**Kick-off: self-driving shelf cart for indoor deliveries**

Warehouse operators and parts makers want a self-driving cart with shelves that carries goods between stations, so that their pickers walk less. They buy fleets under framework contracts, compare cost over the whole life, and have their own fitters do repairs. We plan 1,000 carts a year, at a middle price.

What it has to do:

- Carry 100 kg: two cartons of 430 x 340 x 355 mm, 50 kg each, loaded from either side. One load face lies 750 to 1,000 mm above the floor.
- Drive at 1.2 m/s. Loaded, climb 1:12 ramps, and cross 8 mm door sills from rest on a dry floor.
- Work a 10-hour shift on one charge, moving about a third of the time.
- Charge at our existing dock, whose two level contacts meet the cart's front 69 and 104 mm above the floor.
- Stay within 700 mm length, 650 mm width, 1,650 mm height and 80 kg empty, and turn on the spot within an 800 mm circle.
- Show its task on a touch screen 1,250 to 1,550 mm above the floor.
- Comply with ISO 3691-4, with a stop button in reach of a standing person. If power fails at full speed it stops within 1 m, down the ramp too, and holds there loaded. Staff can then push it away.
- Take 100 N on the screen's edge and 200 N on a shelf's end without damage.
- Let a fitter change the battery by removing one cover.
- Run in dry, dusty halls.

Our works does machining, sheet metal, welding, coating and final assembly. Moulders, foundries, extruders, forges, rubber and spring makers, cable shops and board assemblers supply us.

---

**What ramps and sills ask**

I size the drive at the memo's limit: 80 kg plus 100 kg.

- Ramp 1:12: 180 x 9.81 x 0.083 = 147 N. Rolling drag, taken as 1.5%, adds 26 N.
- Sill: a 75 mm castor wheel needs √(37.5² − 29.5²) / 29.5 = 0.785 of its load as push to climb 8 mm. This sets the peak force and the grip, so the weight on the driven wheels comes first.

**Main choices**

| Choice | Taken | Rejected | What settles it |
|---|---|---|---|
| Wheels | A bogie each side, with drive wheel and rear castor, plus two front castors | Sprung drive wheels between four castors on the frame | Springs may bear about half the empty weight, 392 N. The payload then rests on the castors, and a sill asks 0.785 x 687 = 539 N: a grip of 1.4 |
| Motor | Hub motor, direct drive | In-line gearmotor behind the wheel | Only 45 mm lie between bogie and battery |
| Shelf support | A post at front and rear | One mast with cantilevered shelves | 490 N x 0.21 m = 103 N m a shelf, or 4.3 kN on screw rows 24 mm apart |
| Base skin | Injection moulding | Vacuum-formed sheet | Forks, tabs and screw bosses would be extra bonded pieces |

**Bogies that share out the payload**

Each bogie turns on a 16 mm shoulder screw 72 mm behind the drive axle. Driving forward, the castors touch the floor 162 mm ahead of and 187 mm behind the axle. With the mass over the axle, the pivots bear 162/234 = 69%, and the drive wheels 115/187 of that: about 43% of the weight, whatever the payload.

- Forward sill: 0.785 x 543 N = 426 N. The thrust itself shifts load onto the castors, so it is about 450 N, at a grip of about 0.75.
- Backward, the castors swing round and the rear pair leads with 693 N. The thrust eases that pair to about 570 N, so 8 mm asks 0.785 x 570 = 447 N, at a grip of about 0.6.
- The motors' peak gives 2 x 20 / 0.0825 = 485 N.

A bogie swings 5.5° with its wheel rising and 4.5° with it falling; a ramp's foot asks 3.6°. Two opposed springs of 4.1 N/mm, 152 mm ahead of the pivot, hold it level. A hydraulic damper calms it, and rubber buffers end the swing.

**Drive, brake and axle**

- Continuous torque: 173 N x 0.0825 / 2 = 7.1 N m a wheel, against 7.4 rated. 1.2 m/s is 139 rpm.
- Holding on the ramp: 6.1 N m a wheel, against a spring-applied brake of 12 N m.
- Axle: 376 N acts 58 mm outside the bogie, so 22 N m. At the clamping flat, with the 9 mm cable bore, that is about 70 MPa in C45 at rest; sill shocks, thrust and the notch at the flat's end still need a fatigue sum.
- Wheel bearings: a sealed 6003 and 6002. Their outer rings are pressed in with retaining compound, since the aluminium widens when warm.

**Two posts on a removable deck**

The chassis is a welded box of 3 mm sheet with 6 mm plates at the pivots and front castors. Four 100 mm pillars carry an 8 mm deck plate and leave a storey for the electronics.

One extruded section makes the 1,125 mm mast and the 581.5 mm rear column. Its inner grooves take the shelves, and its channel the leads. 100 N on the screen gives 111 N m at the mast's foot: 1.4 kN on each of the two most loaded M8 screws, without help from the shelves. Plates of 3 mm behind the mast cover and in the screen spread the same force over thin walls.

The shelves' load faces lie at 363 and 869 mm. The rails stand 359 mm apart for the 340 mm carton, and the sides stay open.

**Pieces, materials and processes at 1,000 a year**

| Pieces | Material | Process, and what it asks |
|---|---|---|
| Bottom plate, webs, bulkhead, front bridge | S235 | Laser, bending, welding, powder; tabs locate the main plates |
| Pivot bosses | S355 | Turned; seat and thread in one chucking |
| Bogies | 6061-T6 | Milled; pivot and axle bores reamed in one set-up |
| Axles | C45 | Turned, flats milled |
| Wheel drums, motor covers | A356 | Gravity die cast; seats turned |
| Mast, column and their covers | 6063-T6 | Extruded, sawn |
| Deck plate, beams, pillars, neck | 6061-T6 | Laser; bar, tapped |
| Electronics tray, lidar plate, camera bracket | 5052-H32 | Laser, bending |
| Shelves | S235 | 1.5 mm pan and tube, welded |
| Axle clamps, castor pads | S235, zinc | Sawn bar; laser |
| Battery drawer | DC01, zinc | Laser, bending |
| Shells, wheel covers, rail caps | PC-ABS V0 | Moulded; mostly 2.5 to 3 mm walls with draft |
| Deck cover, mast caps, camera hood, screen housing | ABS | Moulded |
| Light ring | PC | Moulded in two halves |
| Charging strips | Brass, nickel | Milled to the base's curve |

Bought: stators, magnet rings, brakes, castors, dampers, battery, motor drive, computer, lidar, cameras, touch panel, buttons and connectors.

**Stopping, seeing and wiring**

The stop button has two channels. The motors brake to rest and the spring brakes close; after 0.9 s either channel alone cuts the drive. A button on the rear column opens the brakes while it is held, for pushing.

A lidar looks out of a slot in the front, and depth cameras look from base and mast. Motor cables leave through the hollow axles and hang in bows that take up the bogies' swing. The upper body's six leads end in plugs at the tray's sides. Only the two light plugs are alike.

**Building and servicing**

Bogies, motors and castors go onto the coated chassis, then lidar plate, battery and electronics tray, which is wired from above. Deck, posts and shelves are built on a stand and lowered on as one: four screws from below and six plugs. The shells go on last.

For the battery, two screws free the rear shell and two thumb screws the drawer. Work on the tray means lifting off the upper body. That is the price of a closed, flat deck; the body's weight, and how the buyers' fitters are to lift it, have still to be settled.

**Check against the memo**

| Target | Verdict |
|---|---|
| 100 kg, two cartons, load face | Room and height met: 359 mm between the rails for 340, upper face at 869 mm. Strength at 50 kg a shelf isn't shown: the blocks' welds and screws have to be worked out with a carton on one end |
| 1.2 m/s | Met by the motor's rating: 7.4 N m at 139 rpm is 108 W of its 200 |
| Ramp | To be tested: at 180 kg 4% of the rated torque is in hand, and a rolling drag of 2% would use it up and call for a stronger motor |
| 8 mm sills | To be tested: about 450 N of the motors' 485 either way, at a grip of about 0.75 forward and 0.6 backward |
| 10 hours | To be tested: 768 Wh / 72 W = 10.7 h, with little left for ageing: a pack that has lost 7% falls short, so a larger one or a lower draw is needed |
| Dock contacts | Met: strips at 69 and 104 mm |
| Size | Met as drawn: 611 long over the screen, 560 wide over the shelves, 1,460 high; open with the bumper and the wider stance |
| Turning circle | Met as drawn: 682 mm; bumper and wider stance will add to it |
| Empty mass | Met as drawn: the pieces add up to 67 kg, which leaves 13 kg for scanner, bumper, hand release, wider stance and ballast together |
| Screen height | Met: centre at 1,395 mm, housing from 1,330 to 1,460 |
| Stop button in reach | Met: 1,447 mm high, where ISO 13850 allows 600 to 1,700 |
| Stop within 1 m without power | To be tested: 291 N of braking gives about 0.5 m level and 0.9 m down the ramp, if the tyres find a grip of about 0.7, as braking shifts load onto the front castors |
| Hold on the ramp | Met by the brakes' rating: 12 N m a wheel against 6.1 |
| Push by hand after a power failure | Met only while the battery has charge, since the release button opens the brakes electrically; missed with a dead battery. The brakes need a mechanical release too, worked by a sprung handle at the rear that lets them close when let go; whether such flat brakes take a lever has to be settled with their maker |
| ISO 3691-4 | Missed: the lidar isn't a safety scanner, there is no bumper, and the relays aren't force-guided, only read back. A safety laser scanner must watch the way ahead and a contact bumper the sides and back, both acting on force-guided relays; scan height, stop chain and price have to be worked out. The model below still lacks this, the brakes' hand release and the wider stance, and can't be released until it has all three |
| Hand loads | Strength to be tested; missed when empty, since both tip the cart: 100 N x 1.4 m = 140 N m against 67 x 9.81 x 0.187 = 123 N m. Castors and drive wheels must stand farther out, with ballast low in the chassis: even at 80 kg, 200 N x 0.86 m = 172 N m asks 172 / 785 = 0.22 m to the tipping edge, whichever way the castors point, and more at the rear, since the body first leans back 4.5° on its bogies. Bogie swing, sills, running time, size and turning circle then have to be worked out again |
| Battery through one cover | Met, once the rear castors are turned in line; turned inward, they block the drawer. The bumper's rear part must come off with the rear shell |
| Dust | To be tested: the hub motors' bearings are sealed. An open fan would carry dust over the boards, so it draws its air in through a foam disc behind the rear shell; how fast that clogs, and how warm the electronics then get, is still open |
| Middle price | Not costed: unit price and whole-life cost have to be worked out, missing safety parts included |

The short wheelbase has a further price. Loaded, the front castors lift at an estimated 1.28 m/s², so the controller is held to 0.5 m/s², to 0.3 m/s² up a ramp, and to 0.3 m/s backward. Heavy goods belong on the lower shelf.

design.py (build123d, millimetres) builds the pieces and their assembly, and ends with product, the parts list, where each made piece names the folder of its shop programs. Its other words: bodies: what moves as one, the first standing still; joins: how the copies of a body hold; joints: a tree, each at 0 in the pose drawn; stops: copies that meet at the end of a range; loops: pins that close a linkage; rolls: how it runs on the floor; springs: their two ends; cables: drawn only; order: each copy with the way it comes from, and how far; show: about six seconds of the product at work; along: threaded on before the wire is fixed; carries: the load of its use; yearly: how many are made in a year; spec: the ratings, loads, sizes and flows of such a product; drives: what moves each axis; tools: tool points with their payload; tolerances: datums, sizes and fits that matter, by piece. Part 1 of 4:

FILE: design.py
"""The mast is at the front (-y); +x is the robot's left."""

import functools
import math

from build123d import *


# ---- Base skin: two half circles joined by short straights
BASE_R, BASE_CY = 256, 27  # radius of the ends; their centres, ahead of and behind the axle
WALL = 3
ROUND, ROOT = WALL / 2, WALL / 4  # radii in the mouldings' inside corners: between walls, and at ribs, bosses and tabs
DRAFT = 1
SLOT_DRAFT = 0.6
SKIRT_Z, SKIRT_KNEE, SKIRT_IN = 27, 48, 10  # lower edge; top and depth of its chamfer
SHELL_TOP = 286
SLOT_Z, SLOT_H, SLOT_CORNER = 230, 38, 14  # lidar slot
SLOT_APEX, SLOT_SWEEP = -178, 26  # its back wall is a V
LIP_H, LIP_DEPTH, LIP_END = 80, 16, 10  # chamfered lips; they end so many degrees ahead of the side
NOSE_W, NOSE_Y, NOSE_Z = 112, -286, 193  # pod of the base camera
STRIP_L, STRIP_H, STRIP_T, STRIP_ZS = 66, 8, 11, (69, 104)  # charging strips
STRIP_SEAT, STRIP_SCREWS, STRIP_THREAD, STRIP_SLEEVE = -275, 44, 6, 5
STRIP_CHAMFER = 1  # round its back, clear of the radius in its pocket
COVER_X, COVER_R, COVER_SLOPE, COVER_WALL = 261, 101, 38, 2.5  # wheel cover
COVER_RIM = 2  # the chamfer that blunts its rim behind the shells
SIDE_Y, SIDE_Z, SIDE_L, SIDE_H = 28, 241, 80, 42  # side window
TAB_W, TAB_T, TAB_SEAT = 16, 2.5, 7  # the covers' fixing tabs, reaching so far past the screw
POST_D, POST_H = 7, 3  # the shells' forks slide round the light ring's posts, and round screw heads of this size
TOP_TAB_XS, TOP_TAB_R = (-180, -100, 100, 180), 232
LOW_TAB_XS, LOW_TAB_R = (-205, 0, 205), 231  # the rear shell has the outer two
SHELL_SCREW_X, SHELL_SCREW_Z = 79, 200  # two screws hold the rear shell, from behind
FOOT_X, FOOT_Y, STAY_X, STAY_Y = 222, 96, 178, 34  # screws of the wheel covers
RING_R, RING_TOP, RING_IN, RING_FLOOR = 254, 306, 238, 2.5  # light ring
RING_Z, RING_END = SHELL_TOP + 0.4, 0.2  # each half ends so far short of the seam
DECK_TOP, DECK_RISE, RAMP_Y, RAMP_L = 322, 343, -209, 16  # deck cover and its raised front
DECK_SCREW_Y = 120

# ---- Mast and rear column
MAST_Y, MAST_W, MAST_D, MAST_CORNER = 210, 128, 64, 20  # inner face, section
CORE_D, CORE_FLANK, CORE_CHANNEL, CORE_WALL = 46, 18, 75, 2.2  # the flank shows beside the covers
GROOVE_PITCH = 30  # two slot-8 grooves in the inner face
GROOVE_W, GROOVE_LIP, GROOVE_DEEP, GROOVE_ROOM = 8.2, 4.5, 12.2, 15  # slot 8 for T-slot nuts
PORTS = [(s * 54, -d) for s in (-1, 1) for d in (9, 37)]  # M8 screw ports
CAP_PORTS = [(s * 44.5, -23) for s in (-1, 1)]  # M6 above, 6 mm dowels below
SKIN_T, SKIN_PITCH, SKIN_PLAY, SKIN_SEAM = 1.7, 271.5, 0.3, 0.5  # mast covers; the seams take up the saw's scatter
SKIN_L, FOOT_L = SKIN_PITCH - SKIN_SEAM, SKIN_PITCH - (DECK_RISE - DECK_TOP)
MAST_TOP, COLUMN_TOP = DECK_TOP + 4 * SKIN_PITCH, DECK_TOP + SKIN_PITCH + SKIN_L
MAST_POST_X, MAST_POST_D, MAST_POST_THREAD, STUD_HOLE = 31, 10, 11, 4  # four posts tie the camera to the core, and four the neck
POD_POST_ZS, NECK_POST_ZS = (34, 76), (-59, 17)  # from the window and from the neck's axis
CAP_H, CAP_WALL, WELL_D, WELL_DEPTH, STOP_HOLE = 22, 2.5, 38, 10, 16.2
POD_W, POD_Z, POD_TILT, POD_WALL = 86, 980, 36, 2.5  # camera pod; height of its window
POD_OUT = 11  # the window's middle, ahead of the mast
POD_SCREW_X, POD_SCREW_Z = 25, 52  # above the window
PANE_L, PANE_H, PANE_T = 76, 19, 1.5  # camera windows
CAMERA_L, CAMERA_H, CAMERA_D, CAMERA_SCREWS = 70, 20, 18, 45
HEAD_W, HEAD_H, HEAD_Z, HEAD_CORNER, HEAD_WALL = 190, 130, 1395, 12, 2.5
BACK_D, BEZEL_D, GLASS_W, GLASS_H, DISPLAY_T = 20, 8, 160, 107, 5
HEAD_SCREWS = (173, 90)
NECK_D, NECK_L, NECK_Z, NECK_CHAMFER = 46, 26, 1378, 1
NECK_BORE, NECK_WAY, NECK_THREAD = 14, 14.5, 9
NECK_PLATE, SCREEN_PLATE = (84, -70, 26), (150, -33, 23)  # width, lower and upper edge from the neck's axis
HEAD_BOARD, HEAD_BOARD_Z, BOARD_POST = (100, 46), 30, 8.5
HEAD_PLUGS = {"harness": 0, "display": 28}  # along the board's lower edge

# ---- Shelves
SHELF_ZS = (327, 833)  # undersides
RAIL_L, RAIL_H, RAIL_T, RAIL_WALL = 460, 50, 15, 1.5
BLOCK_W, BLOCK_H, BLOCK_T = 50, 74, 15
SHIM_T = 0.5  # one more or less takes up the scatter of a welded shelf
RAIL_Y = MAST_Y - SHIM_T - BLOCK_T
RAIL_CAP_L, RAIL_CAP_PLUG = 50, 20
PAN_W, PAN_H, PAN_T, PAN_RETURN = 484, 36, 1.5, 12
RIB_XS, RIB_W, RIB_L, TUBE_CORNER = (130, 0, -130), 20, 2 * (RAIL_Y - RAIL_T), 2.5
BLOCK_LAP, BLOCK_ROWS = 29, (41, 65)  # its weld along the rail and its rows of screws, from the same end
CARTON = (430, 340, 355)

# ---- Chassis
FLOOR_Z, SHEET, PLATE, FLOOR_R = 32, 3, 6, 240  # underside of the bottom plate; thicknesses; its radius
FLOOR_CHAMFER, DRIVER_HOLE = 0.5, 8  # on the bare edges of its underside, where a hand reaches; the way to the light ring's screws
FLOOR_TOP = FLOOR_Z + SHEET
WHEEL_X, WHEEL_R = 218, 82.5
BOGIE_X, BOGIE_W = 140, 40  # each carries a drive wheel and a rear castor
BOGIE_SWING = (-5.5, 4.5)  # a 10 mm sill under the drive wheel asks -4.6 degrees, the foot of a 1:12 ramp 3.6
PIVOT_Y, PIVOT_Z = 72, 53
BOGIE_GAP = 1.25  # a bush's flange and its end play
WEB_X = BOGIE_X - BOGIE_W / 2 - BOGIE_GAP  # outer face of a side web
OUTER_WEB_X = BOGIE_X + BOGIE_W / 2 + BOGIE_GAP
WEB_TOP, WEB_FRONT, WEB_REAR, FLANGE_X = 175, -190, 205, 190
WEB_TABS, WEB_TAB_L = (-85, 60), 30
BULKHEAD_Y, BAY_END = -128, 92
CASTOR_H, CASTOR_D, CASTOR_TRAIL, CASTOR_PLATE, CASTOR_HOLES, CASTOR_ROOM = 100, 75, 25, 70, 50, 68
FRONT_CASTOR, REAR_CASTOR = (78, -187), (BOGIE_X - CASTOR_HOLES / 2, 162)
CASTORS = [(s * x, y) for x, y in (FRONT_CASTOR, REAR_CASTOR) for s in (1, -1)]
TIER_Z = WEB_TOP + SHEET  # top of the lidar plate and of the electronics tray
PILLAR_X, PILLAR_YS, PILLAR_D = 177, (-65, 135), 20
PILLARS = [(s * PILLAR_X, y) for y in PILLAR_YS for s in (1, -1)]
DECK_Z, DECK_T, DECK_R = 275, 8, 247
DECK_FACE = DECK_Z + DECK_T
BEAM_X, BEAM_W, BEAM_H, BEAM_L, BEAM_SCREWS = 73.5, 15, 30, 470, (-220, -165, *PILLAR_YS, 220)
BEAM_TOP, BEAM_THREADS = DECK_FACE + BEAM_H, (14, 11)
BATTERY, BATTERY_SOCKET_X, BATTERY_SOCKETS = (150, 210, 126), 45, {"power": 106, "data": 91}  # heights on its rear face
TRAY_T, TRAY_LIP, TRAY_TAIL, TRAY_END, TONGUE_W = 2, 16, 72, 252, 28  # the battery's drawer
TRAY_SCREWS = [(s * 22, 215) for s in (1, -1)]
STRAP_W, STRAP_T, STRAP_FOOT, STRAP_STUDS, PAD_T = 40, 1.5, 124, (20, 234), 4
PAD, PAD_CORNER, PAD_FREE = (STRAP_W - 6, BATTERY[1] - 20), 4, 6
WELD_NUTS = {4: (7, 3.5, 5), 5: (9, 4.2, 6), 6: (10, 5, 7)}  # DIN 928: flats and height; the hole under it
CLINCH_HOLE, STANDOFF_HOLE = 5.4, 4.2  # for self-clinching nuts M4 and standoffs M3

# ---- Bogies and brakes
PIVOT_D, PIVOT_L, PIVOT_THREAD, BUSH_D, BUSH_CHAMFER = 16, 60, 12, 18, 0.4  # ISO 7379 shoulder screw
BOSS_D, BOSS_L, BOSS_HOLE, BOSS_SEAT = 25, 30, 20, 10  # welded into the side web; the screw's shoulder goes so deep into it
AXLE_D, AXLE_FLAT, CLAMP_SCREWS, CLAMP_T, CLAMP_L, CLAMP_THREAD = 16, 6.5, (24, 30), 10, 48, 12
BUFFER_D, BUFFER_TIP, BUFFER_H, BUFFER_STUD, BUFFER_ARM = 40, 33.6, 20, 23, 100  # ahead of and behind the pivot
BUFFER_TRAVELS = [round((BUFFER_ARM + BUFFER_TIP / 2 - 2) * math.sin(a) - (WEB_TOP - PIVOT_Z - 14) * (1 - math.cos(a)), 1)
                  for a in (math.radians(abs(end)) for end in BOGIE_SWING)]  # until each one's rim meets the web's flange
BUFFER_ZS = [WEB_TOP - SHEET - travel - BUFFER_H for travel in BUFFER_TRAVELS]
SPRING_D, SPRING_WIRE, SPRING_COILS, SPRING_FREE = 26, 2.5, 7.5, 80  # 4.1 N/mm; one above and one below the bogie's beak hold it level
SPRING_Y, BEAK_T, SPIGOT_D, SPIGOT_H = -80, 12, 20, 6  # a spigot centres each end of a spring
SPRING_PIN_SEAT = SPIGOT_D - 0.03  # H7 on this size grips the m6 pin, which has no other hold
SPRING_L = (WEB_TOP - SHEET - FLOOR_TOP - BEAK_T) / 2
SPRING_HOLE, SPRING_CAP_D, SPRING_SCREWS = 27, 50, 40  # each spring goes in through a plate, and a screwed cap closes the hole
DAMPER_Y, DAMPER_Z, DAMPER_L, DAMPER_STROKE, DAMPER_D = 18, 153, 110, 25, 18  # it lies above the bogie, drawn at half stroke; the place is its fixed eye's
EYE_BORE, EYE_W, EYE_SLOT, HORN_R = 10, 11.6, 12, 10  # the rod's eye lies in a slotted horn of the bogie
EYE_SPACER_L = 21  # a pair is as wide as the bogie over its bushes, and slides in between the coated webs with it
BRAKE_D, BRAKE_L, BRAKE_PCD, BRAKE_THREAD = 102, 22, 90, 14.5
DISC_D, DISC_Z, DISC_T, DISC_GAP = 80, 15.5, 4, 0.2
SQUARE, SQUARE_D, SQUARE_L = 26, 32, 8  # on the motor cover; it drives the brake's disc

# ---- Hub motor: z runs outward along the axle from the wheel's middle
TYRE_W, RIM_D, RIM_FLANGE, TYRE_NOTCHES = 52, 134, 140, 36
ROTOR_D, ROTOR_Z, ROTOR_L, MAGNETS = 117, -18, 36, 30
STATOR_D, STATOR_Z, STATOR_L, TEETH, COIL_H = 105, -15, 32, 27, 4
STATOR_SEAT, STATOR_FLAT, COLLAR_D, AXLE_BORE = 20, 9, 22, 9
INNER_BEARING, INNER_Z = (17, 35, 10), -33  # 6003
OUTER_BEARING, OUTER_Z = (15, 32, 9), 15  # 6002
WAVE_H, SEAT_FIT, JOURNAL_PLAY = 1.6, 0.02, 0.025  # gap of the wave washer; the turning outer rings are so much tight (N7), the standing inner rings so much loose (f6)
AXLE_END = BOGIE_X - BOGIE_W / 2 - WHEEL_X
LID_T, LID_BOSS, LID_SCREWS, LID_PCD, LID_CHAMFER = 3, 44, 6, 125.5, 0.5
ENCODER_D, ENCODER_Z, ENCODER_T, ENCODER_PLAY = 58, -25, 1.5, 0.05  # the ring lies on a machined land, round a machined spigot
CABLE_PORT = (-21.5, -1)
SENSOR_RADII, SENSOR_ANGLE, SENSOR_PLUG = (20, 55), 100, (35, 47)
SENSOR_SEAT, SENSOR_POSTS = STATOR_Z - COIL_H - 1, (68, 112)  # two faced posts of the stator's carrier: their ends, clear of the coils, and their angles
SENSOR_SCREW_R, SENSOR_THREAD, PEG_R, PEG_D = 33, 6.5, 27, 2  # each has a screw, and a peg that clocks the board
PCB_T = 1.6

# ---- On the lidar plate and the electronics tray
LIDAR_Y, LIDAR_W, LIDAR_SCREWS = -190, 50, 40
NOSE_TAB_Y, PLATE_END = -261.5, -106
PLATE_SCREWS = [(s * 135, y) for s in (1, -1) for y in (-172, -122)]
BAY_W, PANEL_Y, PANEL_W, PANEL_H = 300, 262, 176, 82  # the tray lies on the webs' flanges, between the pillars
BAY_SCREWS = [(s * 131, y) for s in (1, -1) for y in (20, 196)]
WING_X, WING_Y, WING_W, WING_H, LEAD_Z = 165, -2, 88, 63, 222  # a wing is bent up at each side, with the sockets of the upper body's leads at this height
LEADS = {"stop": (1, -30, 12), "release": (1, 0, 8), "left lights": (1, 28, 8), "pod": (-1, -30, 12), "head": (-1, 0, 12), "right lights": (-1, 28, 8)}  # side, y and size
SOCKET_SIZES = {12: (16, 1.5, 10, 20, 3, 9, 19, 3), 8: (10, 0.75, 8, 13, 2, 7, 12, 2.5)}  # IEC 61076-2, M12 and M8: panel thread, pitch, length; flange and its thickness; tail; nut
PLUG_SIZES = {12: (8.5, 20, 14, 19, 26, 29), 8: (6.5, 10, 11, 12.5, 19, 24)}  # length of thread; ring and its length; body; from the tip to the bend, and from there to the cable
DRIVE, DRIVE_AT, DRIVE_HOLES = (150, 97, 31), (0, -55), (140, 70)
COMPUTER, COMPUTER_AT, COMPUTER_HOLES = (105, 130, 48), (-66, 140), (80, 120)
POWER, POWER_AT = (110, 130), (66, 150)
SAFETY, SAFETY_AT = (100, 56), (0, 36)
BOARD_INSET, STANDOFF_H = 4.5, 10
BOARD_Z = WEB_TOP + STANDOFF_H
SPEAKER_AT, SPEAKER_HOLES = (85, 22), 33
AERIAL_X, AERIAL_Y, AERIAL_FOOT, COAX_Z, COAX_PITCH = 136, 72, 24, 8, 40
POWER_PLUGS = {"battery": (22, -54), "drive": (-22, -54), "strips": (42, 2), "socket": (44, 16), "button": (-24, 56), "release": (-36, 56), "stop": (-46, 6), "computer": (-46, 34),
               "safety": (-16, 19), "left brake": (-44, -40), "right brake": (-44, -32)}
SAFETY_PLUGS = {"power": (23.5, 21), "fan": (1, 21), "computer": (-26, 21), "battery": (-43, 2), "drive": (-14, -21), "left lights": (16, -21), "right lights": (-32, -21), "speaker": (43, 8)}
GROMMETS, GROMMET_D = {"left": (97, -122), "right": (-97, -122), "strips": (60, -122), "battery": (97, -16)}, 22
HARNESS_D, CLIP_T, CLIP_REACH = 5, 1.2, 10
CLIPS = {"pod": (-21, -172, -1), "head": (-6, -172, 1), "stop": (16, -172, 1), "release": (16, 172, 1)}  # under the deck plate: x and y of each lead, and the side of its screw
TIE_H, TIES = 7, {"head": (0, 1230), "pod": (-21, 888), "stop": (13, 1250)}  # x and z at which each lead is tied in the mast
PANEL_Z, FAN_X, FAN_HOLES, SWITCH_X, SOCKET_X = 224, -36, 50, 20, 54
FILTER_D, FILTER_T = 60, 5  # it covers the fan's guard and fits between the nuts

UP, DOWN = (Align.CENTER, Align.CENTER, Align.MIN), (Align.CENTER, Align.CENTER, Align.MAX)
CLEAR = {3: 3.4, 4: 4.5, 5: 5.5, 6: 6.6, 8: 9}  # clearance holes
PITCH = {3: 0.5, 4: 0.7, 5: 0.8, 6: 1, 8: 1.25, 12: 1.75}


def tan(degrees):
    return math.tan(math.radians(degrees))


def polar(radius, degrees):
    return radius * math.cos(math.radians(degrees)), radius * math.sin(math.radians(degrees))


def grid(dx, dy, at=(0, 0)):
    """The four corners of a hole pattern."""
    return [(at[0] + i * dx / 2, at[1] + j * dy / 2) for i in (-1, 1) for j in (-1, 1)]


def board_holes(size, at=(0, 0)):
    return grid(size[0] - 2 * BOARD_INSET, size[1] - 2 * BOARD_INSET, at)


def on_arc(x, radius):
    """The point at x on an arc about the centre of the base's front end."""
    return x, -BASE_CY - round(math.sqrt(radius**2 - x**2), 1)


def both_ends(points):
    return [(s * x, s * y) for s in (1, -1) for x, y in points]


def mirrored(half):
    """A whole outline from its half on the +x side."""
    return half + [(-p[0], *p[1:]) for p in reversed(half) if p[0]]


TOP_TABS = [on_arc(x, TOP_TAB_R) for x in TOP_TAB_XS]
LOW_TABS = [on_arc(x, LOW_TAB_R) for x in LOW_TAB_XS]
LOW_FORKS = LOW_TABS[::2]
SHELL_SCREWS = [(s * SHELL_SCREW_X, SHELL_SCREW_Z) for s in (1, -1)]
FEET, STAYS = grid(2 * FOOT_X, 2 * FOOT_Y), grid(2 * STAY_X, 2 * STAY_Y)
DECK_SCREWS = grid(2 * BEAM_X, 2 * DECK_SCREW_Y)
NECK_SCREWS = [polar(GROOVE_PITCH / 2, a) for a in (0, 90, 180, 270)]  # they also suit the mast's grooves
POD_POSTS, NECK_POSTS = [[(s * MAST_POST_X, z) for z in zs for s in (1, -1)] for zs in (POD_POST_ZS, NECK_POST_ZS)]
MAST_POSTS = [(x, at + z) for at, posts in ((POD_Z, POD_POSTS), (NECK_Z, NECK_POSTS)) for x, z in posts]


def outline(corners):
    """A face through corners (u, v) or (u, v, radius)."""
    if sum(a[0] * b[1] - a[1] * b[0] for a, b in zip(corners, corners[1:] + corners[:1])) < 0:
        corners = corners[::-1]
    with BuildSketch() as sketch:
        Polygon(*[c[:2] for c in corners], align=None)
        for c in corners:
            if len(c) > 2:
                fillet(sketch.vertices().sort_by_distance((c[0], c[1], 0))[0], c[2])
    return sketch.face()


def turned(corners):
    """A solid of revolution about z from corners (radius, z)."""
    with BuildPart() as part:
        revolve(Plane.XZ * outline(corners), Axis.Z)
    return part.part


def across(corners, width):
    """A profile (y, z) drawn out along x, evenly to both sides."""
    with BuildPart() as part:
        extrude(Plane.YZ * outline(corners), amount=width / 2, both=True)
    return part.part


def bore(points, diameter, z0, z1, plane=Plane.XY):
    """Cuts plain holes from z0 to z1 of the plane in the part being built."""
    with Locations(*[plane.location * Pos(x, y, min(z0, z1)) for x, y in points]):
        Cylinder(diameter / 2, abs(z1 - z0), align=UP, mode=Mode.SUBTRACT)


def tap_depth(size, depth):
    """How deep the core hole of a blind thread is drilled."""
    return depth + 3 * PITCH[size]


def tapped(points, size, depth, plane):
    """Cuts blind threads down from the plane, with the core hole and the drill's point below them."""
    core, end = (size - PITCH[size]) / 2, tap_depth(size, depth)
    hole = turned([(0, 0), (size / 2, 0), (size / 2, -depth), (core, -depth), (core, -end), (0, -end - core / tan(59))])
    with Locations(*[plane.location * Pos(x, y) for x, y in points]):
        add(hole, mode=Mode.SUBTRACT)


def pilots(points, depth, plane):
    """Cuts moulded holes for 2.9 mm tapping screws, up from the plane."""
    with Locations(*[plane.location * Pos(x, y) for x, y in points]):
        Cone(1.19, 1.19 - depth * tan(SLOT_DRAFT), depth, align=UP, mode=Mode.SUBTRACT)


def creases(part, inside=True):
    """The sharp inside corners of a body, or else its sharp outside edges."""
    normals, found = {}, ShapeList()
    for face in part.faces():
        for edge in face.edges().filter_by(lambda e: e.length > 0.01):
            normal = face.normal_at(edge @ 0.5)
            if edge in normals and normals[edge].cross(normal).dot(edge % 0.5) * (1 if inside else -1) > 0.2:
                found.append(edge)
            normals[edge] = normal
    return found


def facing(origin, normal, x_dir=(1, 0, 0)):
    return Plane(origin, x_dir, normal)


UNDERSIDE = facing((0, 0, 0), (0, 0, -1))


# ================================================================ Base skin
# The shells have their origin on the floor below the axle, with the nose toward -y.
def half_oval(rows):
    """The front half of the base's outline, with the profile rows (radius, z[, corner]). The straights open by the draft."""
    low, high = rows[0][1], rows[-1][1]
    spoke = Pos(0, -BASE_CY) * Rot(0, 0, -DRAFT) * Plane.XZ.location
    with BuildPart() as part:
        revolve(spoke * outline([(0, low), *rows, (0, high)]), Axis((0, -BASE_CY, 0), (0, 0, -1)), 180 - 2 * DRAFT)
        flank = extrude(spoke * outline([(-5, low), *rows, (-5, high)]), amount=-2 * BASE_CY)
        mirror(flank, Plane.YZ)
        split(bisect_by=Plane.XZ, keep=Keep.TOP)
    return part.part


def oval(rows):
    with BuildPart() as part:
        add(half_oval(rows))
        mirror(about=Plane.XZ)
    return part.part


def skin_rows(inset, past=0):
    """The base's profile, so far inside the skin, and running past both rims."""
    r, lean = BASE_R - inset, SKIRT_IN / (SKIRT_KNEE - SKIRT_Z)
    knee = SKIRT_KNEE + inset * math.tan(math.atan(lean) / 2)
    return [(r - lean * (knee - SKIRT_Z + past), SKIRT_Z - past), (r, knee, 12 - inset), (r, SHELL_TOP + past)]


def lidar_slot(grow):
    """The room that the slot takes out of the base, enlarged by grow."""
    reach, end_y = 300, SLOT_APEX + BASE_R * tan(SLOT_SWEEP)
    half = lambda y: SLOT_H / 2 + grow + (end_y - y) * tan(SLOT_DRAFT)
    wall = Plane((0, SLOT_APEX, 0), z_dir=(*polar(1, SLOT_SWEEP - 90), 0)).offset(-grow)
    with BuildPart() as wing:
        add(across([(-reach, SLOT_Z - half(-reach)), (50, SLOT_Z - half(50)), (50, SLOT_Z + half(50)), (-reach, SLOT_Z + half(-reach))], 2 * reach))
        split(bisect_by=wall, keep=Keep.TOP)
        back = wing.faces().filter_by(wall)[0]
        fillet(back.edges().sort_by(SortBy.LENGTH)[-2:], SLOT_CORNER + grow)
        split(bisect_by=Plane.YZ, keep=Keep.TOP)
    flare = (LIP_H - SLOT_H) / 2 / LIP_DEPTH
    lip = lambda depth: LIP_H / 2 + grow * math.hypot(1, flare) - flare * depth
    deep, proud = LIP_DEPTH + 8 + grow, -4
    edge = [(BASE_R - deep, lip(deep), ROUND + grow), (BASE_R - proud, lip(proud))]
    spoke = Pos(0, -BASE_CY, SLOT_Z) * Rot(0, 0, -LIP_END) * Plane.XZ.location
    with BuildPart() as slot:
        revolve(spoke * outline(edge + [(r, -z, *corner) for r, z, *corner in edge[::-1]]), Axis((0, -BASE_CY, 0), (0, 0, -1)), 90 - LIP_END)
        revolve(spoke * outline(edge + [(c[0], 0) for c in edge[::-1]]), Axis((0, -BASE_CY, SLOT_Z), (*polar(-1, -LIP_END), 0)), 180)
        add(wing.part)
        mirror(about=Plane.YZ)
    return slot.part


def nose(inset):
    """The pod of the base camera, which fills the lower lip and has a sloping chin."""
    top, back, front = 208.5 - inset, -236, NOSE_Y + inset
    with BuildPart() as part:
        with BuildSketch(facing((0, back, 0), (0, -1, 0))):
            with Locations((0, top - 30 + inset / 2)):
                RectangleRounded(NOSE_W - 2 * inset, 60 - inset, 9 - inset)
        extrude(amount=back - front, taper=DRAFT)
        chin = facing((0, NOSE_Y, NOSE_Z - 15), (0, *polar(1, 32))).offset(inset)
        split(bisect_by=chin, keep=Keep.TOP)
        if inset:
            fillet(creases(part.part, inside=False).filter_by(lambda e: e.center().Y < (back + front) / 2 - 10), ROUND)
    return part.part


def cover_cone(grow, depth=48):
    """The wheel cover's cone on the +x side, enlarged by grow."""
    r = COVER_R + grow / math.cos(math.radians(COVER_SLOPE)) - grow * tan(COVER_SLOPE)
    with BuildPart() as part:
        with Locations(facing((COVER_X + grow, 0, WHEEL_R), (1, 0, 0), (0, 1, 0))):
            Cone(r + depth * tan(COVER_SLOPE), r, depth, align=DOWN)
    return part.part


def side_opening(y, grow=0):
    """The side windows' outline, drawn right through the base; its edges open toward the seam."""
    z, ends = SIDE_H / 2 + grow, (y - SIDE_L / 2 - grow, y + SIDE_L / 2 + grow)
    corner = lambda end, s: (end, SIDE_Z + s * (z - abs(end) * tan(SLOT_DRAFT)), 10 + grow)
    return across([corner(ends[0], -1), (0, SIDE_Z - z), corner(ends[1], -1), corner(ends[1], 1), (0, SIDE_Z + z), corner(ends[0], 1)], 600)


def tab(length, pin=0):
    """A tab with its seat on z = 0, its screw at the origin and its root toward -y; forked if it slides round a pin."""
    nose, r = TAB_SEAT - 2, pin / 2 + 0.25
    tip, rise, spread = nose * tan(SLOT_DRAFT), (length - nose) * tan(SLOT_DRAFT), length * tan(DRAFT)
    fork = [(r + 0.8, TAB_SEAT), (r + 0.1, nose), (r, -r - 0.5, r - 0.1)] if pin else []
    with BuildPart() as part:
        extrude(outline(mirrored([(TAB_W / 2 + spread, -length), (TAB_W / 2, TAB_SEAT), *fork])), amount=2 * TAB_T, both=True)
        under = [(-length, -rise), (-nose, 0), (0, 0), (nose, tip), (TAB_SEAT, 0.7)]
        add(across(under + [(y, TAB_T - z) for y, z in under[::-1]], 2 * TAB_W), mode=Mode.INTERSECT)
    return part.part


def add_tabs(shell, low, pin=0):
    """The shells' upper forks slide onto the deck plate, and their lower tabs under the bottom plate."""
    with BuildPart(mode=Mode.PRIVATE) as tabs:
        with Locations(*[(x, y, DECK_FACE) for x, y in TOP_TABS]):
            add(tab(55, POST_D))
        with Locations(*[(x, y, FLOOR_Z - TAB_T) for x, y in low]):
            add(tab(55, pin))
        add(half_oval(skin_rows(WALL / 2, 5)), mode=Mode.INTERSECT)
    add(tabs.part)
    fillet(creases(shell.part).filter_by(lambda e: e.center().Z < DECK_FACE), ROOT)


def strip_pockets(grow, floor):
    with BuildPart() as part:
        with BuildSketch(facing((0, floor, 0), (0, -1, 0))):
            with Locations(*[(0, z) for z in STRIP_ZS]):
                SlotOverall(STRIP_L + 2 * grow, STRIP_H + 2 * grow)
        extrude(amount=14, taper=-DRAFT)
        fillet(part.edges().group_by(Axis.Y)[-1], STRIP_CHAMFER + grow)
    return part.part


@functools.cache
def front_skin(past=0):
    """The outer body of the front shell."""
    with BuildPart() as part:
        add(half_oval(skin_rows(0, past)))
        add(lidar_slot(0), mode=Mode.SUBTRACT)
        add(nose(0))
        fillet(part.edges(Select.NEW), ROUND)
        add(strip_pockets(0.3, STRIP_SEAT), mode=Mode.SUBTRACT)
        with BuildSketch(facing((0, NOSE_Y, NOSE_Z), (0, -1, 0))):  # sunk panel round the window
            SlotOverall(NOSE_W - 14, 21)
        extrude(amount=-1, mode=Mode.SUBTRACT)
        fillet(creases(part.part), ROOT)
    return part.part


def front_moulding():
    with BuildPart() as room:
        add(half_oval(skin_rows(WALL, 5)))
        add(lidar_slot(WALL), mode=Mode.SUBTRACT)
        fillet(creases(room.part, inside=False).filter_by(lambda e: abs(e.center().Z - SLOT_Z) < LIP_H / 2 + WALL), ROUND)
        add(nose(WALL))
        with BuildSketch(facing((0, STRIP_SEAT + WALL, 0), (0, -1, 0))):  # seats of the strips
            with Locations(*[(0, z) for z in STRIP_ZS]):
                SlotOverall(STRIP_L + 2 * WALL, STRIP_H + 2 * WALL)
        extrude(amount=14, taper=-DRAFT, mode=Mode.SUBTRACT)
        fillet(room.edges(Select.NEW), ROUND)
    with BuildPart() as shell:
        add(front_skin())
        add(room.part, mode=Mode.SUBTRACT)
        add_tabs(shell, LOW_TABS)
        arch = cover_cone(0.5)
        add([arch, arch.mirror(Plane.YZ), side_opening(SIDE_Y)], mode=Mode.SUBTRACT)
        niche = LIDAR_W / 2 + 3  # the lidar passes through the tip of the V
        extrude(Pos(0, 0, SLOT_Z) * outline(mirrored([(niche, LIDAR_Y - niche, 10), (niche + 1.5, LIDAR_Y + 50)])), amount=SLOT_H / 2 + 8, both=True, mode=Mode.SUBTRACT)
        front = facing((0, 0, 0), (0, -1, 0))
        for s, d in ((-1, CLEAR[3]), (1, STRIP_SLEEVE + 0.2)):
            bore([(s * STRIP_SCREWS / 2, z) for z in STRIP_ZS], d, -STRIP_SEAT - 5, -STRIP_SEAT + 1, front)
        with BuildSketch(facing((0, NOSE_Y, NOSE_Z), (0, -1, 0))):
            SlotOverall(PANE_L - 4, PANE_H - 5)
        extrude(amount=-WALL - 1, mode=Mode.SUBTRACT)
    return shell.part


def make_front_shell():
    with BuildPart() as shell:
        add(front_moulding())
        bore(LOW_TABS, WELD_NUTS[4][2], FLOOR_Z - TAB_T - 1, FLOOR_Z + 1)
    return shell.part


def rear_openings():
    """Switch opening and fan vents."""
    with BuildPart() as part:
        with BuildSketch(facing((0, -BASE_R - BASE_CY - 1, PANEL_Z), (0, -1, 0))):
            with Locations((-(SWITCH_X + SOCKET_X) / 2 + 2, 0)):
                RectangleRounded(68, 32, 10)
            with Locations((-FAN_X, 0)), GridLocations(0, 8, 1, 7):
                SlotOverall(54, 4.6)
        extrude(amount=-20, taper=DRAFT)
    return part.part


SHELL_SEAT = facing((0, -PANEL_Y, 0), (0, -1, 0))


def shell_wells():
    with BuildPart() as part:
        with Locations(*[SHELL_SEAT.location * Pos(x, z, WALL) for x, z in SHELL_SCREWS]):
            Cone(4.5, 4.8, 12, align=UP)
    return part.part


def make_rear_shell():
    with BuildPart() as bosses:  # they bear on the electronics tray's panel
        with Locations(*[SHELL_SEAT.location * Pos(x, z) for x, z in SHELL_SCREWS]):
            Cone(6.7, 7, 12, align=UP)
        add(half_oval(skin_rows(WALL / 2)), mode=Mode.INTERSECT)
    with BuildPart() as shell:
        add(half_oval(skin_rows(0)))
        add(half_oval(skin_rows(WALL, 5)), mode=Mode.SUBTRACT)
        add_tabs(shell, LOW_FORKS, POST_D)
        add(bosses.part)
        arch = cover_cone(0.5)
        add([arch, arch.mirror(Plane.YZ), side_opening(-SIDE_Y), rear_openings(), shell_wells()], mode=Mode.SUBTRACT)
        bore(SHELL_SCREWS, CLEAR[5], 0, WALL, SHELL_SEAT)  # wide for M4: the tray has play
    return shell.part


def cover_body(inset, depth=48):
    """The wheel cover's cone, with the skirt's chamfer."""
    with BuildPart() as part:
        add(cover_cone(-inset, depth))
        chamfer_plane = facing((COVER_X, 0, SKIRT_KNEE), (SKIRT_Z - SKIRT_KNEE, 0, SKIRT_IN), (0, 1, 0))
        split(bisect_by=chamfer_plane.offset(inset), keep=Keep.TOP)
        if inset == COVER_WALL:
            fillet(creases(part.part, inside=False).filter_by(lambda e: e.center().X > COVER_X - depth + 1), ROUND)
    return part.part


def make_wheel_cover():
    with BuildPart() as feet:  # two feet under the bottom plate and two stays on the web's flange
        with Locations(*[Location((x, y, z), (0, 0, 90)) for points, z in ((FEET, FLOOR_Z - TAB_T), (STAYS, WEB_TOP)) for x, y in points if x > 0]):
            add(tab(95, 4))
        add(cover_body(COVER_WALL / 2, 100), mode=Mode.INTERSECT)
    with BuildPart() as cover:
        add(cover_body(0))
        add([cover_body(COVER_WALL), oval(skin_rows(2 * WALL, 5))], mode=Mode.SUBTRACT)
        cone = cover.faces().filter_by(GeomType.CONE).sort_by(SortBy.AREA)[-1]
        chamfer(cone.edges().filter_by(lambda e: e.geom_type == GeomType.BSPLINE and e.center().Z > SKIRT_Z), COVER_RIM)
        split(bisect_by=Plane.XY.offset(SKIRT_Z), keep=Keep.TOP)
        add(feet.part)
        fillet(creases(cover.part).filter_by(lambda e: e.center().Z < WEB_TOP - 0.5), ROOT)
    return cover.part


def side_band(inset, reach=SIDE_H):
    return oval([(BASE_R - inset, SIDE_Z - reach), (BASE_R - inset, SIDE_Z + reach)])


def make_side_window():
    """Its flange is bonded behind the rear shell; a Wi-Fi aerial stands behind it."""
    with BuildPart() as flange:
        add(side_band(WALL))
        add(side_opening(SIDE_Y, 5), mode=Mode.INTERSECT)
    with BuildPart() as window:
        add(side_band(1))
        add(side_opening(SIDE_Y, -2), mode=Mode.INTERSECT)
        add(flange.part)
        add(side_band(WALL + 1.5), mode=Mode.SUBTRACT)
        split(bisect_by=Plane.YZ, keep=Keep.TOP)
    return window.part


def make_charging_strip():
    """Its back lies on z = 0; the face follows the base's curve."""
    with BuildPart() as strip:
        with BuildSketch():
            SlotOverall(STRIP_L, STRIP_H)
        extrude(amount=STRIP_T)
        with Locations((0, 0, STRIP_T - BASE_R)):
            Cylinder(BASE_R, 2 * STRIP_H, rotation=(90, 0, 0), mode=Mode.INTERSECT)
        chamfer(strip.edges().group_by(Axis.Z)[0], STRIP_CHAMFER)
        tapped([(s * STRIP_SCREWS / 2, 0) for s in (-1, 1)], 3, STRIP_THREAD, UNDERSIDE)
    return strip.part


def make_camera_window():
    with BuildPart() as pane:
        with BuildSketch():
            SlotOverall(PANE_L, PANE_H)
        extrude(amount=PANE_T)
    return pane.part


def band(corners):
    """The front half of a hoop round the base, with the section corners (radius, z)."""
    spoke = Pos(0, -BASE_CY) * Rot(0, 0, -DRAFT) * Plane.XZ.location * outline(corners)
    with BuildPart() as part:
        revolve(spoke, Axis((0, -BASE_CY, 0), (0, 0, -1)), 180 - 2 * DRAFT)
        mirror(extrude(spoke, amount=-2 * BASE_CY), Plane.YZ)
        split(bisect_by=Plane.XZ.offset(RING_END), keep=Keep.TOP)
    return part.part


EAR_Z, INSERT_D, INSERT_L = DECK_FACE + POST_H, 4, 5.7  # heat-set inserts M3
RING_OUTSIDE = [(RING_R, RING_Z, 1.5), (RING_R + (RING_TOP - RING_Z) * tan(DRAFT), RING_TOP)]


def make_light_ring():
    """Half of the diffuser: a channel whose inner wall carries the light strip."""
    rim, floor, inner_top = RING_OUTSIDE[-1][0], RING_Z + RING_FLOOR, RING_TOP - 5
    with BuildPart() as ring:
        add(band([(RING_IN, RING_Z), *RING_OUTSIDE, (rim - WALL, RING_TOP), (RING_R - WALL, floor, ROUND),
                  (RING_IN + 2.7, floor, ROUND), (RING_IN + 2.45, inner_top), (RING_IN + 0.25, inner_top)]))
        with BuildSketch(Plane.XY.offset(EAR_Z)):  # ears over the shell's tabs
            for x, y in TOP_TABS:
                with Locations(Location((x, y), math.degrees(math.atan2(y + BASE_CY, x)))):
                    RectangleRounded(14, 12, 2)
        extrude(amount=floor - EAR_Z)
        fillet(creases(ring.part).filter_by(lambda e: e.center().Z > floor - 0.01), ROOT)
        with Locations(*[(x, y, DECK_FACE) for x, y in TOP_TABS]):  # posts, screwed from below, so that the ring comes out under the deck cover
            Cone(POST_D / 2 - 0.05, POST_D / 2, POST_H, align=UP)
        bore(TOP_TABS, INSERT_D, DECK_FACE, floor)
    return ring.part


def make_light_strip():
    low = RING_Z + RING_FLOOR + ROUND
    with BuildPart() as strip:
        add(band([(RING_IN + 2.7, low), (RING_IN + 4.7, low), (RING_IN + 4.5, low + 10), (RING_IN + 2.5, low + 10)]))
        split(bisect_by=Plane.XZ.offset(10), keep=Keep.TOP)
    return strip.part


def deck_body(inset, past=0):
    """The deck cover's outer body, or with an inset the room under it."""
    low, high, r = RING_TOP - past, DECK_RISE + 5, BASE_R - inset
    shift = inset * math.tan(math.atan2(DECK_RISE - DECK_TOP, RAMP_L) / 2)
    with BuildPart() as part:
        add(oval([(r + past * tan(2), low), (r - (high - RING_TOP) * tan(2), high)]))
        add(across([(-300, low), (300, low), (300, DECK_TOP - inset), (RAMP_Y + RAMP_L - shift, DECK_TOP - inset, 6 + inset),
                    (RAMP_Y - shift, DECK_RISE - inset, 6 - inset), (-300, DECK_RISE - inset)], 600), mode=Mode.INTERSECT)
        upper = part.faces().filter_by(lambda f: f.normal_at().Z > 0.3)
        rim = part.edges().filter_by(lambda e: sum(e in f.edges() for f in upper) == 1)
        fillet(rim, ROUND if inset else 3)
    return part.part


def deck_wells():
    with BuildPart() as part:
        with Locations(*[(x, y, BEAM_TOP + WALL) for x, y in DECK_SCREWS]):
            Cone(4.8, 5.1, 8, align=UP)
        fillet(part.edges().group_by(Axis.Z)[0], ROOT)
    return part.part


def make_deck_cover():
    with BuildPart() as cover:
        add(deck_body(0))
        add(deck_body(WALL, 5), mode=Mode.SUBTRACT)
        with BuildSketch(Plane.XY.offset(DECK_TOP - WALL)):  # ribs
            with GridLocations(0, 80, 1, 5):
                RectangleRounded(380, 1.8, 0.8)
        extrude(amount=-5, taper=DRAFT)
        with Locations(*[(x, y, BEAM_TOP) for x, y in DECK_SCREWS]):  # screw wells
            Cone(7, 7.3, DECK_TOP - 1 - BEAM_TOP, align=UP)
        fillet(creases(cover.part), ROOT)
        add(deck_wells(), mode=Mode.SUBTRACT)
        bore(DECK_SCREWS, CLEAR[4], BEAM_TOP, DECK_TOP)
        half = MAST_W / 2 + 0.5
        opening = mirrored([(half, -MAST_Y + 0.5, 2), (half, -MAST_Y - CORE_FLANK - 0.5), (half - 2, -MAST_Y - CORE_FLANK - 0.5), (half - 2, -MAST_Y - CORE_D - 0.5, 6)])
        with BuildSketch(Plane.XY.offset(DECK_TOP - WALL - 1)):
            with PolarLocations(0, 2):
                add(outline(opening))
        extrude(amount=30, mode=Mode.SUBTRACT)
    return cover.part


# ================================================================ Mast, pod and head
# Sections have the inner face on y = 0 and the front toward -y.
def core_section():
    x, inner, flank, web = MAST_W / 2, CORE_CHANNEL / 2, -CORE_FLANK, GROOVE_DEEP + CORE_WALL
    under, floor, groove = x - SKIN_T - SKIN_PLAY, x - 4 - SKIN_PLAY, GROOVE_PITCH / 2
    back = groove + GROOVE_ROOM / 2 + CORE_WALL
    slot = [(GROOVE_W / 2, 1), (GROOVE_W / 2, -GROOVE_LIP), (GROOVE_ROOM / 2, -GROOVE_LIP), (GROOVE_ROOM / 2, -GROOVE_DEEP + 2.5), (GROOVE_ROOM / 2 - 2.5, -GROOVE_DEEP)]
    wall, front, (px, py) = inner + CORE_WALL, CORE_WALL - CORE_D, CAP_PORTS[1]
    cell = [(wall, -CORE_WALL, 1), (47.5, -CORE_WALL, 1), (47.5, -15.5, 3), (floor - CORE_WALL, -15.5, 1), (floor - CORE_WALL, -30.5, 1), (47.5, -30.5, 3), (47.5, front, 1), (wall, front, 1)]
    with BuildSketch() as section:
        add(outline(mirrored([(x, 0, 3), (x, flank), (floor, flank), (floor, flank - SKIN_T - 2 * SKIN_PLAY), (under, flank - SKIN_T - 2 * SKIN_PLAY), (under, -CORE_D, 6),
                              (inner, -CORE_D, 1), (inner, -WALL, 1), (back, -WALL, 1), (back, -web, 2)])))
        with GridLocations(GROOVE_PITCH, 0, 2, 1):
            add(outline(mirrored(slot)), mode=Mode.SUBTRACT)
        for s in (-1, 1):
            add(outline([(s * c[0], *c[1:]) for c in cell]), mode=Mode.SUBTRACT)
        with Locations(*CAP_PORTS):
            RectangleRounded(11, 10, 3)
            Circle(2.5, mode=Mode.SUBTRACT)
        with Locations(*PORTS):
            Circle(3.4, mode=Mode.SUBTRACT)
    return section.face()


CORE_THREAD, CAP_THREAD, DOWEL_HOLE = 20, 16, 12  # depths in the cores' ends
DOWEL_SEAT, SLEEVE_D, SLEEVE_L = 5.98, 8, CAP_WALL + 0.1


def core(length):
    with BuildPart() as part:
        extrude(core_section(), amount=length)
        bore(PORTS, 8, 0, CORE_THREAD)
        bore(CAP_PORTS, DOWEL_SEAT, 0, DOWEL_HOLE)
        bore(CAP_PORTS, 6, length - CAP_THREAD, length)
    return part.part


MAST_BACK = facing((0, 0, -DECK_FACE), (0, 1, 0), (-1, 0, 0))  # the core's inner face, with heights from the floor


def make_mast_core():
    with BuildPart() as mast:
        add(core(MAST_TOP - DECK_FACE))
        bore(MAST_POSTS, CLEAR[4], -WALL, 0, MAST_BACK)
    return mast.part


def make_column_core():
    return core(COLUMN_TOP - DECK_FACE)


def skin_section():
    """A mast cover; its lips run in the core's side grooves."""
    x, back = MAST_W / 2, -CORE_FLANK - SKIN_PLAY
    half = [(x - SKIN_T, SKIN_T - MAST_D, MAST_CORNER - SKIN_T), (x - SKIN_T, back - SKIN_T), (x - 4, back - SKIN_T), (x - 4, back), (x, back, 0.5), (x, -MAST_D, MAST_CORNER)]
    return outline(mirrored(half))


def mast_skin(length):
    with BuildPart() as part:
        extrude(skin_section(), amount=length)
        front = part.edges().filter_by(Axis.Z, reverse=True).filter_by(lambda e: e.center().Y < -CORE_FLANK - 5)
        chamfer(front.filter_by(lambda e: not part.part.is_inside(e.center() + Vector(e.center().X, e.center().Y + 30, 0).normalized() * 0.5)), 0.3)  # the seams
    return part.part


def make_mast_cover():
    return mast_skin(SKIN_L)


def make_foot_cover():
    return mast_skin(FOOT_L)


POD_LIFT = POD_Z - DECK_TOP - 2 * SKIN_PITCH  # the window's height on its cover
POD_OPENING = (CAMERA_L + 4, 40, 4, 9)  # width, height, corner and rise of the cut-out behind the pod
POD_SCREWS = [(s * POD_SCREW_X, POD_SCREW_Z) for s in (-1, 1)]
NECK_LIFT = NECK_Z - DECK_TOP - 3 * SKIN_PITCH


def make_camera_cover():
    front = facing((0, -MAST_D, POD_LIFT), (0, -1, 0))
    with BuildPart() as cover:
        add(mast_skin(SKIN_L))
        with BuildSketch(front):
            with Locations((0, POD_OPENING[3])):
                RectangleRounded(*POD_OPENING[:3])
        extrude(amount=-WALL, mode=Mode.SUBTRACT)
        bore(POD_SCREWS, CLEAR[3], -WALL, 0, front)
    return cover.part


def make_head_cover():
    front = facing((0, -MAST_D, NECK_LIFT), (0, -1, 0))
    with BuildPart() as cover:
        add(mast_skin(SKIN_L))
        bore(NECK_SCREWS, CLEAR[4], -WALL, 0, front)
        bore([(0, 0)], NECK_WAY, -WALL, 0, front)
    return cover.part


def cap_body(inset):
    with BuildPart() as part:
        extrude(outline(mirrored([(MAST_W / 2 - inset, -inset, 4 - inset), (MAST_W / 2 - inset, inset - MAST_D, MAST_CORNER - inset)])), amount=CAP_H - inset, taper=DRAFT)
        fillet(part.faces().sort_by(Axis.Z)[-1].edges(), 3.3 - inset)
    return part.part


def cap_wells():
    """The wells of the button and, of the two screws."""
    with BuildPart() as part:
        with Locations((0, -MAST_D / 2, CAP_H - WELL_DEPTH)):
            Cone(WELL_D / 2 - 0.4, WELL_D / 2, WELL_DEPTH, align=UP)
        fillet(part.edges().group_by(Axis.Z)[0], ROUND)
        with Locations(*[(x, y, CAP_WALL) for x, y in CAP_PORTS]):
            Cone(5.8, 6.2, CAP_H - CAP_WALL, align=UP)
        fillet(part.edges().group_by(Axis.Z)[0], ROOT)
    return part.part


def make_mast_cap():
    floor = CAP_H - WELL_DEPTH
    with BuildPart() as cap:
        add(cap_body(0))
        add(cap_body(CAP_WALL), mode=Mode.SUBTRACT)
        with Locations((0, -MAST_D / 2, floor - 2)):
            Cone(WELL_D / 2 + 2, WELL_D / 2 + 2.4, WELL_DEPTH + 1, align=UP)
        with Locations(*CAP_PORTS):
            Cone(7.8, 8.2, CAP_H - 1, align=UP)
        fillet(creases(cap.part), ROUND)
        add(cap_wells(), mode=Mode.SUBTRACT)
        bore([(0, -MAST_D / 2)], STOP_HOLE, 0, floor)  # 16 mm push button
        bore(CAP_PORTS, SLEEVE_D + 0.1, 0, CAP_WALL)
    return cap.part


# The pod's origin is on the mast's front at the height of the window; POD_FACE is the sloping face round the window.
POD_FACE = facing((0, -POD_OUT, 0), (0, *polar(1, 180 + POD_TILT)))


def pod_body(inset):
    under = lambda z: (inset / math.cos(math.radians(POD_TILT)) - POD_OUT - z * tan(POD_TILT), z)
    sole = (0, under(0)[0] / tan(POD_TILT))
    if inset:
        side = [sole, (*under(17.4), ROUND + inset), (-30.2, 19.4, ROUND), (-31.2, 21.7, ROUND), (-3.5, 68.3, ROUND), (0, 68.6)]
    else:
        side = [sole, (*under(15), ROUND), (-32, 17, 1.5), (-34, 22, 2), (-5, 71, 4), (0, 71.3)]
    with BuildPart() as part:
        with BuildSketch(facing((0, 0, 28), (0, -1, 0))) as front:
            Rectangle(POD_W - 2 * inset, 90)
            if not inset:
                fillet(front.vertices(), 7)
        extrude(amount=40, taper=2)
        add(across(side, 100), mode=Mode.INTERSECT)
        if inset:
            fillet(creases(part.part, inside=False).filter_by(lambda e: e.center().Y < -0.01), POD_WALL / 2)
    return part.part

def make_camera_hood():
    back = facing((0, 0, 0), (0, -1, 0))
    with BuildPart() as bosses:
        with Locations(*[back.location * Pos(x, z) for x, z in POD_SCREWS]):
            Cone(3, 3.4, 25, align=UP)
        add(pod_body(0), mode=Mode.INTERSECT)
    with BuildPart() as hood:
        add(pod_body(0))
        add(pod_body(POD_WALL), mode=Mode.SUBTRACT)
        add(bosses.part)
        fillet(creases(hood.part), ROOT)
        pilots(POD_SCREWS, 12, back)
        with BuildSketch(POD_FACE.offset(-POD_WALL / 2)):
            SlotOverall(PANE_L - 6, PANE_H - 5)
        extrude(amount=3, both=True, dir=(0, 1, 0), mode=Mode.SUBTRACT)
    return hood.part


def make_neck():
    """Spacer between mast and screen, along z."""
    r, b, c = NECK_D / 2, NECK_BORE / 2, NECK_CHAMFER
    with BuildPart() as neck:
        add(turned([(b, 0), (r - c, 0), (r, c), (r, NECK_L - c), (r - c, NECK_L), (b, NECK_L)]))
        tapped(NECK_SCREWS, 4, NECK_THREAD, Plane.XY.offset(NECK_L))
        tapped(NECK_SCREWS, 4, NECK_THREAD, UNDERSIDE)
    return neck.part


def doubler(width, low, high):
    """Spreads a hand's force on the screen over the thin wall that the neck is screwed to."""
    with BuildPart() as plate:
        extrude(outline(mirrored([(width / 2, low, 6), (width / 2, high, 6)])), amount=SHEET)
        bore(NECK_SCREWS, CLEAR[4], 0, SHEET)
        bore([(0, 0)], NECK_WAY, 0, SHEET)
    return plate.part


def make_neck_plate():
    with BuildPart() as plate:
        add(doubler(*NECK_PLATE))
        bore(NECK_POSTS, STUD_HOLE, 0, SHEET)  # for self-clinching studs M4
    return plate.part


def make_screen_plate():
    return doubler(*SCREEN_PLATE)


MAST_POST_L, POST_CHAMFER = MAST_D - SKIN_T - SHEET - WALL, 0.5


def post(d, length, size, thread):
    """A length of bar with a thread in each end."""
    r, c = d / 2, POST_CHAMFER
    with BuildPart() as part:
        add(turned([(0, 0), (r - c, 0), (r, c), (r, length - c), (r - c, length), (0, length)]))
        tapped([(0, 0)], size, thread, Plane.XY.offset(length))
        tapped([(0, 0)], size, thread, UNDERSIDE)
    return part.part


def make_mast_post():
    """It stands on a stud behind a cover, slides down the core's channel with it, and is screwed to the core's web."""
    return post(MAST_POST_D, MAST_POST_L, 4, MAST_POST_THREAD)


# The screen's pieces have z toward the viewer, y up, and z = 0 where back and bezel meet.
def head_body(inset, depth, edge):
    with BuildPart() as part:
        with BuildSketch():
            RectangleRounded(HEAD_W - 2 * inset, HEAD_H - 2 * inset, HEAD_CORNER - inset)
        extrude(amount=depth - math.copysign(inset, depth), taper=1.5)
        fillet(part.faces().sort_by(Axis.Z)[-1 if depth > 0 else 0].edges(), edge - inset)
    return part.part


HEAD_POST = 6  # the bezel's bosses reach so far into the back
BACK_EDGE, BEZEL_EDGE = 6, 3.5


def head_wells():
    with BuildPart() as part:
        with Locations(*[(x, y, -HEAD_POST - 2) for x, y in grid(*HEAD_SCREWS)]):
            Cone(3.4, 3.1, BACK_D - HEAD_POST - 2, align=DOWN)
    return part.part


def bezel_window():
    with BuildPart() as part:
        with BuildSketch(Plane.XY.offset(BEZEL_D - HEAD_WALL)):
            RectangleRounded(GLASS_W - 1, GLASS_H - 1, 1.5)
        extrude(amount=HEAD_WALL, taper=-15)
    return part.part


def make_screen_back():
    neck, floor = NECK_Z - HEAD_Z, HEAD_WALL - BACK_D
    screws, studs = grid(*HEAD_SCREWS), board_holes(HEAD_BOARD, (0, HEAD_BOARD_Z))
    with BuildPart() as wells:
        with BuildSketch(Plane.XY.offset(-HEAD_POST)):
            with Locations(*[(x + math.copysign(4, x), y) for x, y in screws]):
                SlotCenterToCenter(8, 10)
        extrude(amount=HEAD_POST - BACK_D, taper=-DRAFT)
        add(head_body(HEAD_WALL / 2, -BACK_D, BACK_EDGE), mode=Mode.INTERSECT)
    with BuildPart() as back:
        add(head_body(0, -BACK_D, BACK_EDGE))
        add(head_body(HEAD_WALL, -BACK_D, BACK_EDGE), mode=Mode.SUBTRACT)
        add(wells.part)
        fillet(creases(back.part), ROUND)
        add(head_wells(), mode=Mode.SUBTRACT)
        bore(screws, 3.2, -BACK_D, 0)
        with Locations(*[(x, y, floor) for x, y in studs]):  # board bosses
            Cone(3.1, 2.9, BOARD_POST, align=UP)
        fillet(creases(back.part).filter_by(lambda e: abs(e.center().Z - floor) < 0.01), ROOT)
        pilots([(x, -y) for x, y in studs], BOARD_POST, UNDERSIDE.offset(-floor - BOARD_POST))
        bore([(x, y + neck) for x, y in NECK_SCREWS], CLEAR[4], -BACK_D, floor)
        bore([(0, neck)], NECK_WAY, -BACK_D, floor)
    return back.part


def make_screen_bezel():
    inner = BEZEL_D - HEAD_WALL
    with BuildPart() as bezel:
        add(head_body(0, BEZEL_D, BEZEL_EDGE))
        add(head_body(HEAD_WALL, BEZEL_D, BEZEL_EDGE), mode=Mode.SUBTRACT)
        with Locations(*[(x, y, inner) for x, y in grid(*HEAD_SCREWS)]):
            Cone(2.8, 3.05, inner + HEAD_POST, align=DOWN)
        pilots(grid(*HEAD_SCREWS), HEAD_POST + inner, Plane.XY.offset(-HEAD_POST))
        add(bezel_window(), mode=Mode.SUBTRACT)
    return bezel.part


# ================================================================ Shelves
def tube(width, height, length):
    """Steel box section along x, about its middle."""
    with BuildPart() as part:
        with BuildSketch(Plane.YZ):
            RectangleRounded(width, height, TUBE_CORNER)
            RectangleRounded(width - 2 * RAIL_WALL, height - 2 * RAIL_WALL, TUBE_CORNER - RAIL_WALL, mode=Mode.SUBTRACT)
        extrude(amount=length / 2, both=True)
    return part.part


def make_shelf_rail():
    return tube(RAIL_T, RAIL_H, RAIL_L)


def make_shelf_rib():
    return tube(RIB_W, RIB_W, RIB_L)


def make_shelf_pan():
    """Sheet with both side edges rolled under."""
    r, start = PAN_H / 2, PAN_W / 2 - PAN_H / 2 - PAN_RETURN
    with BuildPart() as pan:
        with BuildSketch(Plane.XZ):
            with Locations((0, r)):
                SlotOverall(PAN_W, PAN_H)
                SlotOverall(PAN_W - 2 * PAN_T, PAN_H - 2 * PAN_T, mode=Mode.SUBTRACT)
            Rectangle(2 * start, r, mode=Mode.SUBTRACT)
        extrude(amount=RAIL_Y - RAIL_T, both=True)
    return pan.part


def rail_cap_body(inset):
    """The cap has its outer face on z = 0 and its open side up; the plug points to -x."""
    h = RAIL_H / 2 - inset
    with BuildPart() as part:
        with BuildSketch(Plane.XY.offset(RAIL_T)):
            with Locations((RAIL_CAP_L - RAIL_H / 2, 0)):
                Circle(h)
            with Locations((inset, 0)):
                Rectangle(RAIL_CAP_L - RAIL_H / 2 - inset, 2 * h, align=(Align.MIN, Align.CENTER))
        extrude(amount=inset - RAIL_T, taper=SLOT_DRAFT)
        if inset:
            fillet(creases(part.part, inside=False).filter_by(lambda e: e.center().Z < RAIL_T - 1), inset / 2)
    return part.part


PLUG_IN = RAIL_WALL + 0.15  # the tube's wall and the glue line
PLUG_TOP = RAIL_T - PLUG_IN
PLUG_SEAM = PLUG_TOP - 1.1


def rail_plug():
    """Bonded into the rail, with bevelled corners."""
    half = RAIL_H / 2 - PLUG_IN
    with BuildPart() as plug:
        with Locations((1 - RAIL_CAP_PLUG / 2, 0)):
            add(across(mirrored([(half - 1.25, PLUG_IN), (half - 0.15, PLUG_IN + 1.1), (half, PLUG_SEAM), (half - 1.1, PLUG_TOP)]), RAIL_CAP_PLUG + 2))
        split(bisect_by=facing((-RAIL_CAP_PLUG, 0, PLUG_TOP), (1, 0, tan(DRAFT)), (0, 1, 0)), keep=Keep.TOP)
    return plug.part


def make_rail_cap():
    wall, middle = 2.5, RAIL_CAP_L - RAIL_H / 2
    spots = [(middle, 0)] + [(middle + x, y) for x, y in (polar(14, a) for a in range(0, 360, 60))]
    with BuildPart() as cap:
        add([rail_cap_body(0), rail_plug()])
        with BuildSketch(Plane.XY.offset(PLUG_TOP)):
            with Locations((1 - RAIL_CAP_PLUG / 2, 0)), GridLocations(0, 11, 1, 4):
                RectangleRounded(RAIL_CAP_PLUG - 3, 8.7, 1.5)
        extrude(amount=PLUG_IN + wall - PLUG_TOP, taper=DRAFT, mode=Mode.SUBTRACT)
        fillet(creases(cap.part).filter_by(lambda e: abs(e.center().Z - PLUG_IN - wall) < 0.01), wall / 2)
        add(rail_cap_body(wall), mode=Mode.SUBTRACT)
        with Locations(*[(x, y, wall) for x, y in spots]):
            Cone(5.2, 5, RAIL_T - wall, align=UP)
        with Locations(*[(x, y, wall) for x, y in spots]):
            Cone(3.3, 3.5, RAIL_T - wall, align=UP, mode=Mode.SUBTRACT)
        fillet(creases(cap.part).filter_by(lambda e: abs(e.center().Z - wall) < 0.01), ROOT)
    return cap.part


BLOCK_HOLES = [(s * GROOVE_PITCH / 2, y) for y in BLOCK_ROWS for s in (1, -1)]


def make_shelf_block():
    """Its welded end lies on y = 0."""
    with BuildPart() as block:
        Box(BLOCK_W, BLOCK_H, BLOCK_T, align=(Align.CENTER, Align.MIN, Align.MIN))
        bore(BLOCK_HOLES, CLEAR[6], 0, BLOCK_T)
    return block.part


def make_shelf_shim():
    """Its two slots drop over the block's screws."""
    with BuildPart() as shim:
        with BuildSketch():
            RectangleRounded(BLOCK_W - 2, BLOCK_H, 2, align=(Align.CENTER, Align.MIN))
            with Locations((0, BLOCK_H)), GridLocations(GROOVE_PITCH, 0, 2, 1):
                SlotCenterToCenter(2 * (BLOCK_H - BLOCK_ROWS[0]), CLEAR[6], rotation=90, mode=Mode.SUBTRACT)
        extrude(amount=SHIM_T)
    return shim.part


def make_carton():
    w, d, h = CARTON
    with BuildPart() as carton:
        Box(w, d, h, align=UP)
        with Locations((0, 0, 3)):
            Box(w - 6, d - 6, h - 6, align=UP, mode=Mode.SUBTRACT)
        with Locations((0, 0, h)):  # where the flaps meet
            Box(w, 2, 2, mode=Mode.SUBTRACT)
    return carton.part


# ================================================================ Chassis
# Flat plates have their underside on z = 0 and the robot's centre at the origin.
BULKHEAD_TAB, BULKHEAD_TABS = 16, (-145, 145)
SLOT_PLAY, TAB_DEPTH = 0.25, SHEET - 0.5
BRIDGE_W, BRIDGE_LIP = 292, 39
SHELL_PINS = [(-x, -y) for x, y in LOW_FORKS]
FLOOR_NUTS = {4: LOW_TABS + FEET + SHELL_PINS, 5: TRAY_SCREWS}
